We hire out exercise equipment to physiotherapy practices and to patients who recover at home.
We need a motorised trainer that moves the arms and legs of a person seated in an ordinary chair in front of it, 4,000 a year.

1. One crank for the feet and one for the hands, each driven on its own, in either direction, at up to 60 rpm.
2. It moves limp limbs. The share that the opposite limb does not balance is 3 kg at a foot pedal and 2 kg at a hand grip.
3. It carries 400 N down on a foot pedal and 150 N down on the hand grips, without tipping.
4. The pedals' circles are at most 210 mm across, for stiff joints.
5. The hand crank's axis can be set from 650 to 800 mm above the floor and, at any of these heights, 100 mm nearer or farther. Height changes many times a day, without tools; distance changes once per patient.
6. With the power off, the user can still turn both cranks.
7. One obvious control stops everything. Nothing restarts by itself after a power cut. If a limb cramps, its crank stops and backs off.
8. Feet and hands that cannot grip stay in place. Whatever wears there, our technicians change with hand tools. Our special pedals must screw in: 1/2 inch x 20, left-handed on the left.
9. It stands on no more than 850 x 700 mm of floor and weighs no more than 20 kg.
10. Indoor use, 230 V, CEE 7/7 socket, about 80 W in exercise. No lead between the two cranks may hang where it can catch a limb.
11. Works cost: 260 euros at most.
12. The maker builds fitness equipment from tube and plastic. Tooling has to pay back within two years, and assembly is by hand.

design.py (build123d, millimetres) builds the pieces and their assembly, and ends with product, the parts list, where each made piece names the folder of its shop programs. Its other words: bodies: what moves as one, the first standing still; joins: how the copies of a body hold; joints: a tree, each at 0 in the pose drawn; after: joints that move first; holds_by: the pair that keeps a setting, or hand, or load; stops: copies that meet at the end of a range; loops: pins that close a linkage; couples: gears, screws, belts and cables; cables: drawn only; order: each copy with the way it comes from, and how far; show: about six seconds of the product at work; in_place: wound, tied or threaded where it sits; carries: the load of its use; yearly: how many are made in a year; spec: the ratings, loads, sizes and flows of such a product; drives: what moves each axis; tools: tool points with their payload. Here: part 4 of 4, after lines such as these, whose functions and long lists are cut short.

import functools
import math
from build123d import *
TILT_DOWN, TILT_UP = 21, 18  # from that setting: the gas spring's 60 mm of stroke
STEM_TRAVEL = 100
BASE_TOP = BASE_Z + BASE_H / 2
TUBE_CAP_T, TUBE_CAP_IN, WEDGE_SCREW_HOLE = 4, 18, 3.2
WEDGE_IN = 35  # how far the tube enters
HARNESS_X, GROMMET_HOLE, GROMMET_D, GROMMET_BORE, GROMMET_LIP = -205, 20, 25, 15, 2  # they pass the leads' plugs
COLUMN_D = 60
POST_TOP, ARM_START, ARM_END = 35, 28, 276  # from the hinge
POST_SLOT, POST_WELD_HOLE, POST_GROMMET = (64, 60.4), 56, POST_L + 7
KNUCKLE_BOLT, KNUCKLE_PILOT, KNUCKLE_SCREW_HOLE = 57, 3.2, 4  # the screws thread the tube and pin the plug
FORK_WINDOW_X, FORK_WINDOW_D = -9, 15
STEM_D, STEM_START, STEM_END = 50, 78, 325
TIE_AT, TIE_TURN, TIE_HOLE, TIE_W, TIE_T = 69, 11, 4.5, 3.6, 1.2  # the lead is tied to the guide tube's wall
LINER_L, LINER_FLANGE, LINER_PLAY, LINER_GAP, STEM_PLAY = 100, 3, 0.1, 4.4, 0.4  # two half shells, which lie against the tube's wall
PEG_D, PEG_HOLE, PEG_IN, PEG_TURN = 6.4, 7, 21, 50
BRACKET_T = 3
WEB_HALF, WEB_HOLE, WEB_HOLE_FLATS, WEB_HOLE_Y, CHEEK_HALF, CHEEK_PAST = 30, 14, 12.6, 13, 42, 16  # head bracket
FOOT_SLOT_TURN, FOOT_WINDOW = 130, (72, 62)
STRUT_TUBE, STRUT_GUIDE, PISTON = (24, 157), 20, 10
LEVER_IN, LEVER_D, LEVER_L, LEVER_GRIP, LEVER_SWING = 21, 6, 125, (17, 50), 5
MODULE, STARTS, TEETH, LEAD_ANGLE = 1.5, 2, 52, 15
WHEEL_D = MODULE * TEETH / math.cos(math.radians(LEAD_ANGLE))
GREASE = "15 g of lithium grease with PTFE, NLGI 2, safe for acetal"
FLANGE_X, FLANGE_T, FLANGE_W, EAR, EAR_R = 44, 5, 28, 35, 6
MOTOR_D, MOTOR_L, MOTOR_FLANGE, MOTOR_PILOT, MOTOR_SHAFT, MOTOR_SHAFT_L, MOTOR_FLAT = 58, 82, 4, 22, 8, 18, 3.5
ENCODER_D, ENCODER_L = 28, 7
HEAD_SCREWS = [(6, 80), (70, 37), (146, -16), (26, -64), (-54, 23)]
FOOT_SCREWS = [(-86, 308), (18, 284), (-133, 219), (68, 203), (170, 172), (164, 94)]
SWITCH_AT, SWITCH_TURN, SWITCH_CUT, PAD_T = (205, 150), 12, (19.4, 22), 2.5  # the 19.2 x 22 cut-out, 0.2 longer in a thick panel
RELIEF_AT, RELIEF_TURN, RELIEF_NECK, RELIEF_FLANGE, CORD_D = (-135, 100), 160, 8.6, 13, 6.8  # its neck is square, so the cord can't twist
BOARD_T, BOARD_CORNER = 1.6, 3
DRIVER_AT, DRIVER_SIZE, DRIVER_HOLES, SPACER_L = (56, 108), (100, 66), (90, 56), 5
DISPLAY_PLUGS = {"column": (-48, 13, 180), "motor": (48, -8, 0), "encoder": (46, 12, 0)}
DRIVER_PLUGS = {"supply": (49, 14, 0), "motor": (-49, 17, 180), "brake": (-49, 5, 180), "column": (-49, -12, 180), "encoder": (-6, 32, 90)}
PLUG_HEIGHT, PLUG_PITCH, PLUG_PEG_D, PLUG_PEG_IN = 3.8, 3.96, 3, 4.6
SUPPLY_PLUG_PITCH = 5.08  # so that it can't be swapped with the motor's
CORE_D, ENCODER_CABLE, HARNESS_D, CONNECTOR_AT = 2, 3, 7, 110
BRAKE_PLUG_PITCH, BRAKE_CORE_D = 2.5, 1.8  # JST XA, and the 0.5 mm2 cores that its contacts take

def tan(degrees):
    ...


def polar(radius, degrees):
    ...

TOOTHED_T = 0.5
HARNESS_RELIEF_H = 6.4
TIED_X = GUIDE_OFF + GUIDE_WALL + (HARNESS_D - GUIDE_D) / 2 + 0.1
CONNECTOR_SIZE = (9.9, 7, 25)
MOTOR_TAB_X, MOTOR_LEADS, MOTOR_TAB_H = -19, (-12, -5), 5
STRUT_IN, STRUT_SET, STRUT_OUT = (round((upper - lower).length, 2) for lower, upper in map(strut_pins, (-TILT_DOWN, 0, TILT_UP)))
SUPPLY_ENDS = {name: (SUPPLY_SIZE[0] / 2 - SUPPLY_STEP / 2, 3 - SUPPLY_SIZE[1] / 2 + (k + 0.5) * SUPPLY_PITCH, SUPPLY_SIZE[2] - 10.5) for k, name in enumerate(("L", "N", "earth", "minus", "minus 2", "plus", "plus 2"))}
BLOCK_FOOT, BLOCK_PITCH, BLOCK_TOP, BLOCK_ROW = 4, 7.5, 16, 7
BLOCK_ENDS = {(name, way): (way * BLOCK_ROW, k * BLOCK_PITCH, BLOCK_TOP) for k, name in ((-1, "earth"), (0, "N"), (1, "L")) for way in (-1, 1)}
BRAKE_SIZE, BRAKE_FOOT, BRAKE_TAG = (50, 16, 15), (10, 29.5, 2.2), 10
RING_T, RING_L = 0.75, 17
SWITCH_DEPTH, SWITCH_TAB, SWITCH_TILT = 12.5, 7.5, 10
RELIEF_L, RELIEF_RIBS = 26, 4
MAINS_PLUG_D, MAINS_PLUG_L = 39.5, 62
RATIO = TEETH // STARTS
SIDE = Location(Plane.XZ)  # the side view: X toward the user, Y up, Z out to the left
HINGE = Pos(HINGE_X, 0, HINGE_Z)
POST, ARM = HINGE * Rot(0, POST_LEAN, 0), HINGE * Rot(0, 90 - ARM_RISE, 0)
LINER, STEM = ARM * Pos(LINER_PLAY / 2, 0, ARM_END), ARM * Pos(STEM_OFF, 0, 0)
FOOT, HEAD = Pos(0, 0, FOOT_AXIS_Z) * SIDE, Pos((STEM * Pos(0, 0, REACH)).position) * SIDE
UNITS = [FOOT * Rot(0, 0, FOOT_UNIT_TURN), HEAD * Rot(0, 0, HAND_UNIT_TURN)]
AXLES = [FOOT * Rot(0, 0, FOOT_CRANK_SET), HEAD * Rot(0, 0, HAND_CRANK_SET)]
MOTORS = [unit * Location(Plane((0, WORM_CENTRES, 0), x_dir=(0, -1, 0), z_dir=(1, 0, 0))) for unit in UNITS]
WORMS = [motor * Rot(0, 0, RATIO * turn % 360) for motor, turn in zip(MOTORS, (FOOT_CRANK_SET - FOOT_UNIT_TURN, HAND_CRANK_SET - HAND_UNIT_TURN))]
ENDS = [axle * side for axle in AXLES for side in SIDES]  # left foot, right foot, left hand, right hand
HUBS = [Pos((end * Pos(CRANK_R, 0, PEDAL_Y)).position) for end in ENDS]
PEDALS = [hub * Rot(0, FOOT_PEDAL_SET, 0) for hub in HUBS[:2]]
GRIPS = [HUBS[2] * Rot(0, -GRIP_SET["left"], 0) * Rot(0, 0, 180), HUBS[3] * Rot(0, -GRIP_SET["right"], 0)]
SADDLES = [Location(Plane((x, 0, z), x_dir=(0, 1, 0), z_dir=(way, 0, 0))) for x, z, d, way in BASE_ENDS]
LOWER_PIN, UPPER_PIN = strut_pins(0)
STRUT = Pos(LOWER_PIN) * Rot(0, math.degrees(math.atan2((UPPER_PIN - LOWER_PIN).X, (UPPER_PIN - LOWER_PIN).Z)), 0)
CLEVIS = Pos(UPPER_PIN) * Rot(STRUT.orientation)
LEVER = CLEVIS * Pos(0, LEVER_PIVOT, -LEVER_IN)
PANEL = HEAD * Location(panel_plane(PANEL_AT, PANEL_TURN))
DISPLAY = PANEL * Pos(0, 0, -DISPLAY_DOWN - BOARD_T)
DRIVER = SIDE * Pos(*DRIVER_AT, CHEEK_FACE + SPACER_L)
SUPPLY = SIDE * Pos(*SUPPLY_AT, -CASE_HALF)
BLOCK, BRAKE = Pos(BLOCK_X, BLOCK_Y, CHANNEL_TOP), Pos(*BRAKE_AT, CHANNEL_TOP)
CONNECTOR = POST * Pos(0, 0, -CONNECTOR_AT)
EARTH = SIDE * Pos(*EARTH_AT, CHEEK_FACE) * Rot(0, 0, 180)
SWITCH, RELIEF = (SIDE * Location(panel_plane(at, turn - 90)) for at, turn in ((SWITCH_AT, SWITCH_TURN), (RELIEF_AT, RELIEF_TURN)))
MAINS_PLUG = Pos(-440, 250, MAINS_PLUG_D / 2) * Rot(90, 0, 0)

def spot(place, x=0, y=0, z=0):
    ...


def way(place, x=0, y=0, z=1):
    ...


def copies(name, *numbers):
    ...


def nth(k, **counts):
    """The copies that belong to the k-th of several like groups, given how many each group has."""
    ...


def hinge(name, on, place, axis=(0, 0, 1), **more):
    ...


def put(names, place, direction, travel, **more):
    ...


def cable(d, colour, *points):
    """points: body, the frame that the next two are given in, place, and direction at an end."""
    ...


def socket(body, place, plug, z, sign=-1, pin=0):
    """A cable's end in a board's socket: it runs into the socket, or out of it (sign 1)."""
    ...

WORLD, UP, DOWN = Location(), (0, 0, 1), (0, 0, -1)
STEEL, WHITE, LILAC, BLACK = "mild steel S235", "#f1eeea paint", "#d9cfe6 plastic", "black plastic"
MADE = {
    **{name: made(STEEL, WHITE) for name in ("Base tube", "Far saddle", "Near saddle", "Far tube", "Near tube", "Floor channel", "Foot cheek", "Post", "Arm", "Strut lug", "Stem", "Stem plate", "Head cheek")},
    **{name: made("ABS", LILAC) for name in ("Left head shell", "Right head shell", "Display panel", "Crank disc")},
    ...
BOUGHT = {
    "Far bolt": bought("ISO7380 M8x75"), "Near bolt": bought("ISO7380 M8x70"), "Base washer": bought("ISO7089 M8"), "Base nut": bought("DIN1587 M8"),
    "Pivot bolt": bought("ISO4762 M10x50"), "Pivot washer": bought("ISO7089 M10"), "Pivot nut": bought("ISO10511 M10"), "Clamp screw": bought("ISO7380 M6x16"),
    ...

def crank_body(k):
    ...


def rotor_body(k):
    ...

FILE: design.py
def unit_steps(k):
    """A gear unit is built on the bench: motor and worm are laid in the open case, the wheel is lowered into mesh along its teeth, and the case is greased and shut."""
    unit, n, (left, right) = UNITS[k], k + 1, (2 * k + 1, 2 * k + 2)
    rings = lambda name, number: [f"{name} {ring} ring-{number}" for ring in ("inner", "outer")]
    return [
        # the worm is set on the motor's shaft with a gauge; that shaft floats 0.5 endways, so the worm's own bearing takes the thrust
        {"group": f"motor {n}", "steps": [
            {"put": [f"Worm-{n}"]}, put(rings("Worm bearing", n), WORMS[k], DOWN, 12), put(f"Worm circlip-{n}", WORMS[k], DOWN, 6),
            put([f"Motor stator-{n}", f"Motor rotor-{n}"], WORMS[k], UP, 20), put(f"Worm screw-{n}", WORMS[k], (1, 0, 0), 8),
        ]},
        {"group": f"wheel {n}", "steps": [{"put": [f"Wheel hub-{n}"]}, put(f"Worm wheel-{n}", unit, UP, 25), put(f"Wheel circlip-{n}", unit, UP, 10)]},
        {"group": f"axle {n}", "steps": [
            {"put": [f"Axle-{n}"]}, put(f"Wheel key-{n}", AXLES[k], (1, 0, 0), 8), put(f"@wheel {n}", unit, UP, 105),
            put(rings("Bearing", left), unit, UP, 75), put(rings("Bearing", right), unit, DOWN, 75), put(f"Axle circlip-{left}", unit, UP, 65), put(f"Axle circlip-{right}", unit, DOWN, 65),
        ]},
        {"group": f"gear unit {n}", "steps": [
            {"put": [f"Gear case-{n}"]}, put(nth(k, Case_dowel=2), unit, UP, 12), put(f"@motor {n}", unit, UP, 75),
            put(f"@axle {n}", unit, UP, 115, lead=round(math.pi * WHEEL_D / tan(LEAD_ANGLE)), at=spot(unit)),
            put(f"Gear lid-{n}", unit, UP, 90, grease=GREASE), put(nth(k, Case_screw=3), unit, UP, 16), put(nth(k, Motor_screw=2), unit, (1, 0, 0), 14),
        ]},
    ]


def moved(name, place, *moves):
    return {"put": [name], "path": [[round(travel * v, 3) for v in way(place, *direction)] for direction, travel in moves]}


def mount_steps(k, *moves):
    return [moved(f"@gear unit {k + 1}", (FOOT, ARM)[k], *moves), put(nth(2 * k, Mount_screw=2), SIDE, UP, 16), put(nth(2 * k + 1, Mount_screw=2), SIDE, DOWN, 16)]


def knuckle_steps(k):
    link = (POST, ARM)[k]
    return [
        put(f"Knuckle washer-{2 * k + 1}", SIDE, UP, 5), put(f"Knuckle washer-{2 * k + 2}", SIDE, DOWN, 5), put(f"Lock washer-{k + 1}", SIDE, DOWN, 5), put(f"Knuckle bolt-{k + 1}", SIDE, DOWN, 75), put(f"Knuckle nut-{k + 1}", SIDE, UP, 12),
        put(f"Knuckle screw-{2 * k + 1}", link, (1, 0, 0), 12), put(f"Knuckle screw-{2 * k + 2}", link, (-1, 0, 0), 12),
    ]


def crank_steps(k):
    """Crank, nut, cap and pedal at one of the four axle ends."""
    end, n, side, pair = ENDS[k], k + 1, ("Left", "Right")[k % 2], k // 2 + 1
    outer, inner = nth(k, Pedal_bush=2)
    spindle = f"{side} spindle-{pair}"
    if k < 2:
        pedal = [{"put": [f"Foot pedal-{n}"]}, put(f"Pedal weight-{n}", end, UP, 85), put(nth(k, Weight_pin=2), PEDALS[k], (1, 0, 0), 22), put(outer, end, UP, 12), put(inner, end, DOWN, 12), put(spindle, end, DOWN, 95), put(f"Spindle circlip-{n}", end, UP, 8), {"put": [f"Foot strap-{n}"], "in_place": "threaded"}]
    else:
        upper, lower = nth(k - 2, Grip_half=2)
        pedal = [
            {"put": [spindle]}, put(inner, end, UP, 95), put(outer, end, UP, 16), put(f"Spindle circlip-{n}", end, UP, 8), put(lower, GRIPS[k - 2], DOWN, 20),
            # the straps are bent open to lay their heads in; their tapes are sewn on beforehand
            *[{"put": [f"{name}-{k - 1}"], "in_place": "opened"} for name in ("Inner hand strap", "Hook tape", "Loop tape", "Outer hand strap")], put(upper, GRIPS[k - 2], UP, 20),
            put(nth(2 * k - 4, Grip_screw=2), GRIPS[k - 2], UP, 25), put(nth(2 * k - 3, Grip_screw=2), GRIPS[k - 2], DOWN, 22),
        ]
    return [{"group": f"pedal {n}", "steps": pedal}, put(f"{side} crank-{pair}", end, UP, 28), put(f"Crank nut-{n}", end, UP, 16), put(f"Hub cap-{n}", end, UP, 10), put(f"@pedal {n}", end, UP, 18)]


def mains_cores():
    """Cord to terminal block, through the fuse and the switch to the supply; the earth to the frame and the supply."""
    cores = []
    for k, (name, colour) in enumerate((("earth", "#9acd32 plastic"), ("N", "blue plastic"), ("L", "brown plastic")), -1):
        y = k * BLOCK_PITCH
        cores.append(cable(CORE_D, colour, ("frame", RELIEF, (0, 2.1 * k, -PAD_T - 3), DOWN), ("frame", BLOCK, (-BLOCK_ROW - 2, 0.8 * y, 36)), ("frame", BLOCK, BLOCK_ENDS[name, -1], DOWN)))
        start = ("frame", BLOCK, BLOCK_ENDS[name, 1], UP)
        if name == "earth":
            cores.append(cable(CORE_D, colour, start, ("frame", WORLD, (-88, -18, 82)), ("frame", WORLD, (-58, -31, 73)), ("frame", EARTH, (RING_L, 0, TOOTHED_T + 2.15), (-1, 0, 0))))
            cores.append(cable(CORE_D, colour, ("frame", EARTH, (RING_L, 2.1, TOOTHED_T + 2.15), (1, 0, 0)), ("frame", WORLD, (-48, -24, 78)), ("frame", WORLD, (-30, -15, 84)), ("frame", WORLD, (115, -15, 86)), ("frame", WORLD, (135, -11, 86)), ("frame", SUPPLY, SUPPLY_ENDS[name], DOWN)))
            continue
        side, z, back = 5.5 * (2 * k - 1), 84 + 4 * k, SUPPLY_ENDS[name]
        tab = lambda x: (x, side, -SWITCH_DEPTH - SWITCH_TAB)
        cores.append(cable(CORE_D, colour, start, ("frame", WORLD, (-88, 14 + y, z)), ("frame", WORLD, (-45, 39, z)), ("frame", WORLD, (110, 39, z)), ("frame", WORLD, (150, 36, 116 + 4 * k)), ("frame", WORLD, (164, 14 + y, 132)), ("frame", SWITCH, tab(7), UP)))
        cores.append(cable(CORE_D, colour, ("frame", SWITCH, tab(0), DOWN), ("frame", WORLD, (160, -8 - 5 * k, 134)), ("frame", WORLD, (153, -10 - 5 * k, 96)), ("frame", SUPPLY, (back[0] + 5, back[1] + 3, 38 + 5 * k)), ("frame", SUPPLY, back, DOWN)))
    return cores


def low_voltage_leads():
    """Two cores each from the supply, to the brake resistor and to each motor, and each encoder's cable."""
    leads, top = [], BOARD_T + PLUG_HEIGHT
    for k, (colour, end) in enumerate((("red plastic", "plus"), (BLACK, "minus"))):
        y, pin, brake_pin, supply_pin = MOTOR_LEADS[k], (k - 0.5) * PLUG_PITCH, (k - 0.5) * BRAKE_PLUG_PITCH, (k - 0.5) * SUPPLY_PLUG_PITCH
        tab, tag = (MOTOR_TAB_X - 2.4, y, FLANGE_X + MOTOR_L + MOTOR_TAB_H / 2), ((2 * k - 1) * (BRAKE_SIZE[0] / 2 + BRAKE_TAG - 1), 0, BRAKE_SIZE[2] / 2 + 1)
        level = lambda plug, at=pin: DRIVER_AT[1] + DRIVER_PLUGS[plug][1] - at
        leads += [
            cable(CORE_D, colour, ("frame", SUPPLY, SUPPLY_ENDS[end], UP), ("frame", WORLD, (141, -30, 116 - 10 * k)), ("frame", WORLD, (128, -41, level("supply", supply_pin))), socket("frame", DRIVER, DRIVER_PLUGS["supply"], top, pin=-supply_pin)),
            cable(BRAKE_CORE_D, "white plastic", ("frame", BRAKE, tag, UP), ("frame", WORLD, (-72 + 34 * k, -10, 98)), ("frame", WORLD, (-45, -34, level("brake"))), socket("frame", DRIVER, DRIVER_PLUGS["brake"], top, pin=brake_pin)),
            cable(CORE_D, colour, ("frame", MOTORS[0], tab, (-1, 0, 0)), ("frame", WORLD, (-120, y - 8, 138)), ("frame", WORLD, (-55, -40, level("motor"))), socket("frame", DRIVER, DRIVER_PLUGS["motor"], top, pin=pin)),
            cable(CORE_D, colour, ("head", MOTORS[1], tab, (-1, 0, 0)), ("head", UNITS[1], (119, 77, -y), (-1, 0.1, 0)), ("head", UNITS[1], (104, 85, -y)), ("head", UNITS[1], (88, 100, 9 - pin)), socket("head", DISPLAY, DISPLAY_PLUGS["motor"], -PLUG_HEIGHT, pin=pin)),
        ]
    outlet = (*polar(ENCODER_D / 2 - 0.5, 150), FLANGE_X + MOTOR_L + ENCODER_L / 2), (*polar(1, 150), 0)
    return leads + [
        cable(ENCODER_CABLE, BLACK, ("frame", MOTORS[0], *outlet), ("frame", WORLD, (-122, 12, 144)), ("frame", WORLD, (-90, -12, 140)), ("frame", WORLD, (-40, -40, 150)), ("frame", WORLD, (32, -41, 164)), socket("frame", DRIVER, DRIVER_PLUGS["encoder"], top)),
        cable(ENCODER_CABLE, BLACK, ("head", MOTORS[1], *outlet), ("head", UNITS[1], (118, 75, -17), (-1, 0.2, 0)), ("head", UNITS[1], (102, 86, -15)), ("head", UNITS[1], (86, 100, -12)), socket("head", DISPLAY, DISPLAY_PLUGS["encoder"], -PLUG_HEIGHT)),
    ]


# The column's harness is two finished leads of six cores, which plug together in the post. The upper one is retractile: tied at the
# guide tube's foot and gripped at the stem plate, its coil stretches with the stem and never meets the stem's end
COIL_X, COIL_R, COIL_START, COIL_PITCH, COIL_TURNS = -2, 11, 88, 15, 12
POST_LEAD = cable(
    HARNESS_D, "grey plastic",
    socket("frame", DRIVER, DRIVER_PLUGS["column"], BOARD_T + PLUG_HEIGHT, 1), ("frame", WORLD, (-40, -40, 94)), ("frame", WORLD, (-110, -33, 66)), ("frame", WORLD, (-155, -22, 70)), ("frame", WORLD, (-188, -6, 74)),
    ("frame", WORLD, (HARNESS_X, 0, BASE_TOP + 3), DOWN), ("frame", WORLD, (HARNESS_X - 25, 0, 27), (-1, 0, 0)), ("frame", POST, (COLUMN_D / 2 - GROMMET_LIP, 0, -POST_GROMMET), (-1, 0, 0)),
    ("frame", POST, (0, 0, 30 - POST_GROMMET), UP), ("frame", CONNECTOR, (0, 0, -CONNECTOR_SIZE[2] / 2), UP),
)
ARM_LEAD = cable(
    HARNESS_D, "grey plastic",
    ("frame", CONNECTOR, (0, 0, CONNECTOR_SIZE[2] / 2), UP), ("frame", POST, (-12, 0, -KNUCKLE_BOLT), UP), ("frame", POST, (-13, 0, -4), (0.2, 0, 1)),
    ("arm", ARM, (FORK_WINDOW_X, 0, 30), UP), ("arm", ARM, (TIED_X, 0, TIE_AT), UP),
    *[("arm" if k < 4 * COIL_TURNS else "head", ARM * Pos(COIL_X, 0), (*polar(COIL_R, 240 + 60 * k), COIL_START + k * COIL_PITCH / 6)) for k in range(6 * COIL_TURNS - 3)],
    ("head", STEM, (-6, WEB_HOLE_Y - 2, STEM_END - 45)), ("head", STEM, (0, WEB_HOLE_Y, STEM_END - 7), UP), ("head", STEM, (0, WEB_HOLE_Y, STEM_END + BRACKET_T + HARNESS_RELIEF_H), UP),
    ("head", UNITS[1], (-13, -40, -19)), ("head", UNITS[1], (-43, -13, -20)), ("head", UNITS[1], (-42, 22, -20)), ("head", UNITS[1], (-34, 56, -19)), ("head", UNITS[1], (-42, 78, -15)),
    socket("head", DISPLAY, DISPLAY_PLUGS["column"], -PLUG_HEIGHT),
)

product = {
    "name": "Motorized arm and leg trainer",
    "yearly": 4000,
    "pieces": {**{name: {"folder": name.lower().replace(" ", "_"), **piece} for name, piece in MADE.items()}, **BOUGHT},

    "bodies": {
        "frame": ["Base tube-1"],
        "foot crank": crank_body(0) + copies("Crank disc", 1, 2),
        "foot rotor": rotor_body(0),
        "left pedal": nth(0, Foot_pedal=1, Pedal_weight=1, Weight_pin=2, Pedal_bush=2, Foot_strap=1),
        "right pedal": nth(1, Foot_pedal=1, Pedal_weight=1, Weight_pin=2, Pedal_bush=2, Foot_strap=1),
        "arm": ["Arm-1", "Knuckle fork-1", "Pivot sleeve-1", "Pivot bolt-1", "Pivot washer-1", "Pivot nut-1", "Guide tube-1", "Stem nut-1", "Stem nut-2", "Lead tie-1", "Stop pin-1", "Clamp screw-1", *copies("Stem liner", 1, 2), *nth(1, Strut_lug=1, Knuckle_bolt=1, Lock_washer=1, Knuckle_washer=2, Knuckle_nut=1, Knuckle_screw=2)],
        "strut tube": ["Strut tube-1"],
        "strut rod": ["Strut rod-1", "Strut head-1", "Strut buffer-1", "Upper strut bolt-1", "Strut washer-2", "Strut nut-2"],
        "release lever": ["Strut lever-1", "Strut lever grip-1"],
        "head": [
            *nth(0, Stem=1, Stem_plate=1, Head_cheek=2, Harness_relief=1, Left_head_shell=1, Right_head_shell=1, Stay_screw=4, Display_panel=1, Display_lens=1, Keypad=1, Stop_key=1, Display_board=1, Panel_screw=4),
            *nth(1, Gear_case=1, Gear_lid=1, Case_dowel=2, Case_screw=3, Mount_screw=4, Motor_stator=1, Motor_screw=2, Bearing_outer_ring=2, Worm_bearing_outer_ring=1),
            *[f"Shell screw-{len(FOOT_SCREWS) + n + 1}" for n in range(len(HEAD_SCREWS))],
        ],
        "hand crank": crank_body(1),
        "hand rotor": rotor_body(1),
        "left grip": nth(0, Grip_half=2, Grip_screw=4, Outer_hand_strap=1, Inner_hand_strap=1, Hook_tape=1, Loop_tape=1) + nth(2, Pedal_bush=2),
        "right grip": nth(1, Grip_half=2, Grip_screw=4, Outer_hand_strap=1, Inner_hand_strap=1, Hook_tape=1, Loop_tape=1) + nth(3, Pedal_bush=2),
        "rocker": ["Switch rocker-1"],
    },
    "joins": [
        *[[name, "Base tube-1", "weld"] for name in ("Far saddle-1", "Near saddle-1", "Floor channel-1", "Post-1")],
        # each pair of cheeks is welded 0.5 wider than its gear unit, and the mount screws draw it in as drawn
        *[[name, "Floor channel-1", "weld"] for name in copies("Foot cheek", 1, 2)],
        ["Strut lug-1", "Post-1", "weld"], ["Strut lug-2", "Arm-1", "weld"], *[[name, "Stem plate-1", "weld"] for name in ("Stem-1", "Head cheek-1", "Head cheek-2")],
        *[[name, "Guide tube-1", "weld"] for name in copies("Stem nut", 1, 2)], ["Lead tie-1", "Guide tube-1", "tie"],
        *[[name, "Far tube-1", "press"] for name in copies("Wedge foot", 1, 2)],
        *[[name, "Near tube-1", "press"] for name in copies("Tube cap", 1, 2)],
        *[[f"Floor pad-{n + 1}", f"Wedge foot-{n // 2 + 1}", "snap"] for n in range(4)],
        ["Base grommet-1", "Base tube-1", "snap"], ["Post grommet-1", "Post-1", "snap"], ["Harness relief-1", "Stem plate-1", "snap"], *[["Mains switch-1", f"{side} foot shell-1", "snap"] for side in ("Left", "Right")], ["Display lens-1", "Display panel-1", "glue"], ["Stop key-1", "Keypad-1", "glue"],
        *[[f"Case dowel-{n + 1}", f"Gear case-{n // 2 + 1}", "press"] for n in range(4)],
        *[[f"{name}-{n}", f"Wheel hub-{n}", how] for name, how in (("Worm wheel", "press"), ("Wheel circlip", "snap")) for n in (1, 2)],
        *[[f"Worm {name}-{n}", f"Worm-{n}", how] for name, how in (("bearing inner ring", "press"), ("circlip", "snap")) for n in (1, 2)],
        *[[f"Bearing inner ring-{n + 1}", f"Axle-{n // 2 + 1}", "press"] for n in range(4)],  # on k5 seats, drawn at 17
        *[[f"Axle circlip-{n + 1}", f"Axle-{n // 2 + 1}", "snap"] for n in range(4)],
        *[[f"Spindle circlip-{n + 1}", f"{('Left', 'Right')[n % 2]} spindle-{n // 2 + 1}", "snap"] for n in range(4)],
        *[[f"Hub cap-{n + 1}", f"{('Left', 'Right')[n % 2]} crank-{n // 2 + 1}", "snap"] for n in range(4)],
        *[[name, "Axle-1", "press"] for name in copies("Crank disc", 1, 2)],
        *[[f"Pedal bush-{n + 1}", f"Foot pedal-{n // 2 + 1}", "press"] for n in range(4)],
        *[[f"Pedal weight-{n}", f"Foot pedal-{n}", "press"] for n in (1, 2)],
        *[[f"Weight pin-{n + 1}", f"Pedal weight-{n // 2 + 1}", "press"] for n in range(4)],
        *[[f"Foot strap-{n}", f"Foot pedal-{n}", "snap"] for n in (1, 2)],  # its slots are buttoned over the studs
        *[[f"{half} tape-{n}", f"{which} hand strap-{n}", "sew"] for half, which in (("Hook", "Inner"), ("Loop", "Outer")) for n in (1, 2)],
    ],
    "joints": [
        hinge("foot crank", "frame", AXLES[0]),
        hinge("foot rotor", "frame", MOTORS[0] * Pos(0, 0, FLANGE_X)),
        # pedals and grips swing freely, and stand as the user's feet and hands hold them
        hinge("left pedal", "foot crank", HUBS[0] * SIDE, holds_by="hand"),
        hinge("right pedal", "foot crank", HUBS[1] * SIDE, holds_by="hand"),
        # head and arm weigh 130 to 190 N on the gas spring; locked, it holds 2600 N, on M8 bolts of class 8.8
        hinge("arm", "frame", HINGE * SIDE, range=[-TILT_DOWN, TILT_UP], after={"release lever": LEVER_SWING}, holds_by=["Strut tube-1", "Strut rod-1"]),
        hinge("strut tube", "frame", Pos(LOWER_PIN) * SIDE),
        {"name": "strut rod", "type": "slide", "on": "strut tube", "moves": "strut rod", "at": spot(STRUT, z=STRUT_TUBE[1]), "axis": way(STRUT), "after": {"release lever": LEVER_SWING}, "range": [round(STRUT_IN - STRUT_SET, 2), round(STRUT_OUT - STRUT_SET, 2)], "holds_by": ["Strut tube-1", "Strut rod-1"]},
        hinge("release lever", "strut rod", LEVER, (-1, 0, 0), range=[0, LEVER_SWING], holds_by="hand"),
        {"name": "stem", "type": "slide", "on": "arm", "moves": "head", "at": spot(ARM, z=ARM_END), "axis": way(ARM), "range": [0, STEM_TRAVEL], "holds_by": ["Guide tube-1", "Stem-1"]},
        hinge("hand crank", "head", AXLES[1]),
        hinge("hand rotor", "head", MOTORS[1] * Pos(0, 0, FLANGE_X)),
        hinge("left grip", "hand crank", HUBS[2] * SIDE, holds_by="hand"),
        hinge("right grip", "hand crank", HUBS[3] * SIDE, holds_by="hand"),
        hinge("rocker", "frame", SWITCH * Pos(0, 0, 1), (0, 1, 0), range=[0, 2 * SWITCH_TILT], holds_by=["Switch rocker-1", "Mains switch-1"]),
    ],
    "loops": [{"between": ["strut rod", "arm"], "at": spot(CLEVIS), "axis": way(SIDE)}],
    "stops": [
        *[{"joint": "arm", "at": at, "between": ["Strut rod-1", "Strut tube-1"]} for at in (-TILT_DOWN, TILT_UP)],
        *[{"joint": "stem", "at": at, "between": ["Stem-1", stop]} for at, stop in ((0, "Clamp screw-1"), (STEM_TRAVEL, "Stop pin-1"))],
    ],
    "couples": [{"follows": f"{limb} rotor", "drive": f"{limb} crank", "ratio": RATIO, "between": [f"Worm-{n}", f"Worm wheel-{n}"]} for n, limb in enumerate(("foot", "hand"), 1)],
    # 0.19 N m at 26 to 1 and 70 percent, greased; the bridges' limit of 3.7 A gives twice that. At 15 degrees of lead the cranks turn the
    # worms back: against the motor at its limit they give way under 17 N m, which is 420 N and 32 MPa on the wheel's teeth.
    "drives": [{"joint": f"{limb} crank", "by": [f"Motor stator-{n}", f"Motor rotor-{n}"], "rated": 3.4, "peak": 6.8, "speed": 360} for n, limb in enumerate(("foot", "hand"), 1)],
    # the payloads are the share of a limp limb that its partner on the opposite crank does not balance
    "tools": [{"on": "Foot pedal-1", "at": spot(PEDALS[0]), "payload_kg": 3}, {"on": "Grip half-1", "at": spot(GRIPS[0]), "payload_kg": 2}],
    "carries": [{"on": copies("Foot pedal", 1, 2), "newtons": 400}, {"on": copies("Grip half", 1, 3), "newtons": 150}],
    # Mains, 230 V: cord, fuse T3.15A in the terminal block, two-pole rocker switch, supply; earth to the frame's screw and the supply.
    # 24 V, 8.8 A from the supply to the driver board, fused at 10 A; both motors at their limit and the logic take 7.6 A.
    # The supply's plug is keyed and latched, 10 A, with 5.08 mm pitch; it mates with no other socket on the board.
    # Motors' rail, 24 V: through a MOSFET that a latch holds on. The STOP key is normally closed, in a loop that is fed from the head: the key,
    # a broken core, a pulled plug or a power cut clears the latch, and only a new start sets it. Above 27 V a chopper switches in the brake resistor, 40 W.
    # Brake resistor, 1.5 A: two 0.5 mm2 leads on a latched 3 A plug, JST XA, which cannot be swapped with the motor's JST VH beside it.
    # 5 V from a converter on each board, 0.3 A: its controller, encoder and link, and the display. The head's converter has a 24 V feed of its own, fused at 0.5 A.
    # Foot motor, 1.9 A, 3.7 A peak: the driver board's bridge, two 0.75 mm2 leads on a 10 A plug. Its encoder: four cores to the driver board.
    # Hand motor, the same: the display board's bridge, so only steady current runs in the column. Its encoder: four cores to the display board.
    # A bridge coasts while its inputs are low, so the cranks turn freely at rest and with the power off, when pedalling feeds the boards.
    # Each bridge reports its own motor's current; with the encoder, that shows a spasm, and that crank stops and backs off.
    # Column, 8.5 A plugs: motors' rail and ground in 0.75 mm2; the head's feed, stop loop and a twisted RS-485 pair in 0.25 mm2.
    "cables": [
        # 0.4 m of the cord's 1.5 m are drawn
        cable(CORD_D, "black rubber", ("frame", RELIEF, (0, 0, -PAD_T - 3), UP), ("frame", RELIEF, (0, 0, RELIEF_L), UP), ("frame", WORLD, (-192, 12, 107)), ("frame", WORLD, (-248, 42, 84)), ("frame", WORLD, (-352, 62, 68.5), (-1, 0.4, 0)), ("frame", WORLD, (-422, 105, 24)), ("frame", MAINS_PLUG, (0, 0, MAINS_PLUG_L), DOWN)),
        *mains_cores(),
        *low_voltage_leads(),
        POST_LEAD,
        ARM_LEAD,
    ],
    # Each weldment is coated before anything is fitted to it. The post's lead goes in after the grommets, and the arm's lead is tied in the guide tube
    # on the bench; their plugs pass every opening, and are joined before the knuckle goes into the post. Cables have no step here
    "order": [
        {"put": ["Base tube-1"]}, put("Far saddle-1", SADDLES[0], UP, 30), put("Near saddle-1", SADDLES[1], UP, 30), put("Floor channel-1", WORLD, UP, 20), put(copies("Foot cheek", 1, 2), WORLD, UP, 30),
        put("Post-1", POST, UP, 60), put("Strut lug-1", POST, (1, 0, 0), 20),
        *[step for k, end in enumerate(("Far", "Near")) for step in (
            put(f"{end} tube-1", SADDLES[k], UP, 40), put(nth(k, Base_washer=2), SADDLES[k], UP, 5), put(nth(0, **{f"{end}_bolt": 2}), SADDLES[k], UP, 80), put(nth(k + 2, Base_washer=2), SADDLES[k], DOWN, 14), put(nth(k, Base_nut=2), SADDLES[k], DOWN, 12),
        )],
        put("Wedge foot-1", SIDE, UP, WEDGE_IN + 5), put("Wedge foot-2", SIDE, DOWN, WEDGE_IN + 5), put(copies("Wedge screw", 1, 2), WORLD, DOWN, 12), put(nth(0, Floor_pad=4), WORLD, DOWN, 8),
        put("Tube cap-1", SIDE, UP, TUBE_CAP_IN + 5), put("Tube cap-2", SIDE, DOWN, TUBE_CAP_IN + 5),
        moved("Post grommet-1", POST, ((-1, 0, 0), 20), (DOWN, 45)), put("Base grommet-1", WORLD, UP, 25), put("Terminal block-1", WORLD, UP, 25), put(copies("Block screw", 1, 2), WORLD, UP, 8),
        put("Brake resistor-1", WORLD, UP, 25), put(copies("Resistor screw", 1, 2), WORLD, UP, 10),
        put("Earth washer-1", SIDE, UP, 5), put("Earth terminal-1", SIDE, UP, 5), put("Earth screw-1", SIDE, UP, 12), put("Earth nut-1", SIDE, DOWN, 8),
        put("Power supply-1", WORLD, (1, 0, 0), 160), put(nth(0, Supply_screw=4), SIDE, DOWN, 8),
        put(nth(0, Board_spacer=4), SIDE, UP, 5), put("Driver board-1", SIDE, UP, 10), put(nth(0, Board_screw=4), SIDE, UP, 12),
        *unit_steps(0), *mount_steps(0, ((*polar(1, FOOT_SLOT_TURN), 0), 45), ((0, 1, 0), 45)),
        {"group": "guide", "steps": [{"put": ["Guide tube-1"]}, put("Stem nut-2", ARM, UP, 40), put("Stem nut-1", ARM, UP, 25), {"put": ["Lead tie-1"], "in_place": "tied"}]},
        {"group": "tongue", "steps": [{"put": ["Knuckle tongue-1"]}, put("Pivot sleeve-1", SIDE, UP, 30)]},
        {"group": "stem", "steps": [{"put": ["Stem-1"]}, put("Stem plate-1", ARM, UP, 20), put(copies("Head cheek", 1, 2), ARM, UP, 20), put("Harness relief-1", ARM, UP, 14)]},
        {"group": "arm", "steps": [
            {"put": ["Arm-1"]}, put("Strut lug-2", ARM, (1, 0, 0), 20), *[moved(f"Stem liner-{k + 1}", ARM * Rot(0, 0, PEG_TURN + 180 * k), ((-1, 0, 0), 2), (UP, LINER_L + 5)) for k in (0, 1)], put("@stem", ARM, UP, 210),
            put("@guide", ARM, DOWN, 230), put(["Clamp screw-1", "Stop pin-1"], ARM, (1, 0, 0), 20), put("Knuckle fork-1", ARM, DOWN, 50), *knuckle_steps(1),
            put("@tongue", ARM, DOWN, 65), put("Pivot nut-1", SIDE, UP, 15), put("Pivot washer-1", SIDE, DOWN, 15), put("Pivot bolt-1", SIDE, DOWN, 65),
        ]},
        put("Column connector-1", POST, UP, CONNECTOR_AT), put("@arm", POST, UP, 45), *knuckle_steps(0),
        put(["Strut tube-1", "Strut rod-1", "Strut head-1", "Strut buffer-1", "Strut lever-1", "Strut lever grip-1"], STRUT, (1, 0, 0), 35),
        put(["Lower strut bolt-1", "Upper strut bolt-1"], SIDE, DOWN, 45), put(copies("Strut washer", 1, 2), SIDE, UP, 15), put(copies("Strut nut", 1, 2), SIDE, UP, 15),
        put("Right foot shell-1", SIDE, DOWN, 90), put(nth(1, Skirt_screw=3), SIDE, DOWN, 20), put("Badge panel-1", SIDE, UP, 40), put("Cord relief-1", SIDE, UP, 15),
        put("Left foot shell-1", SIDE, UP, 90), put(nth(0, Skirt_screw=3), SIDE, UP, 20), put(nth(0, Shell_screw=len(FOOT_SCREWS)), SIDE, UP, 75),
        put(["Mains switch-1", "Switch rocker-1"], SWITCH, UP, 25), put("Mains plug-1", WORLD, UP, 20),
        *unit_steps(1), *mount_steps(1, (UP, 100)),
        {"group": "keypad", "steps": [{"put": ["Keypad-1"]}, put("Stop key-1", PANEL, UP, 10)]},
        {"group": "panel", "steps": [{"put": ["Display panel-1"]}, put("Display lens-1", PANEL, DOWN, 16), put("@keypad", PANEL, DOWN, 16), put("Display board-1", PANEL, DOWN, 10), put(nth(0, Panel_screw=4), PANEL, DOWN, 12)]},
        put("Right head shell-1", SIDE, DOWN, 90), put(nth(1, Stay_screw=2), SIDE, DOWN, 25), put("@panel", SIDE, UP, 60),
        put("Left head shell-1", SIDE, UP, 90), put(nth(0, Stay_screw=2), SIDE, UP, 25), put([f"Shell screw-{len(FOOT_SCREWS) + n + 1}" for n in range(len(HEAD_SCREWS))], SIDE, UP, 65),
        put("Crank disc-1", SIDE, UP, 45), put("Crank disc-2", SIDE, DOWN, 45),
        *[step for k in range(4) for step in crank_steps(k)],
    ],
    "show": [
        {"move": {"release lever": LEVER_SWING}, "seconds": 0.3},
        {"move": {"arm": 12, "stem": 60}, "seconds": 1.2},
        {"move": {"release lever": 0, "rocker": 2 * SWITCH_TILT}, "seconds": 0.3},
        {"move": {"foot crank": 1080, "left pedal": -1080, "right pedal": -1080, "hand crank": 720, "left grip": -720, "right grip": -720}, "seconds": 4.2, "steady": True},
    ],
    "spec": {"grams": 16000, "volts": 230, "watts": 80},
}
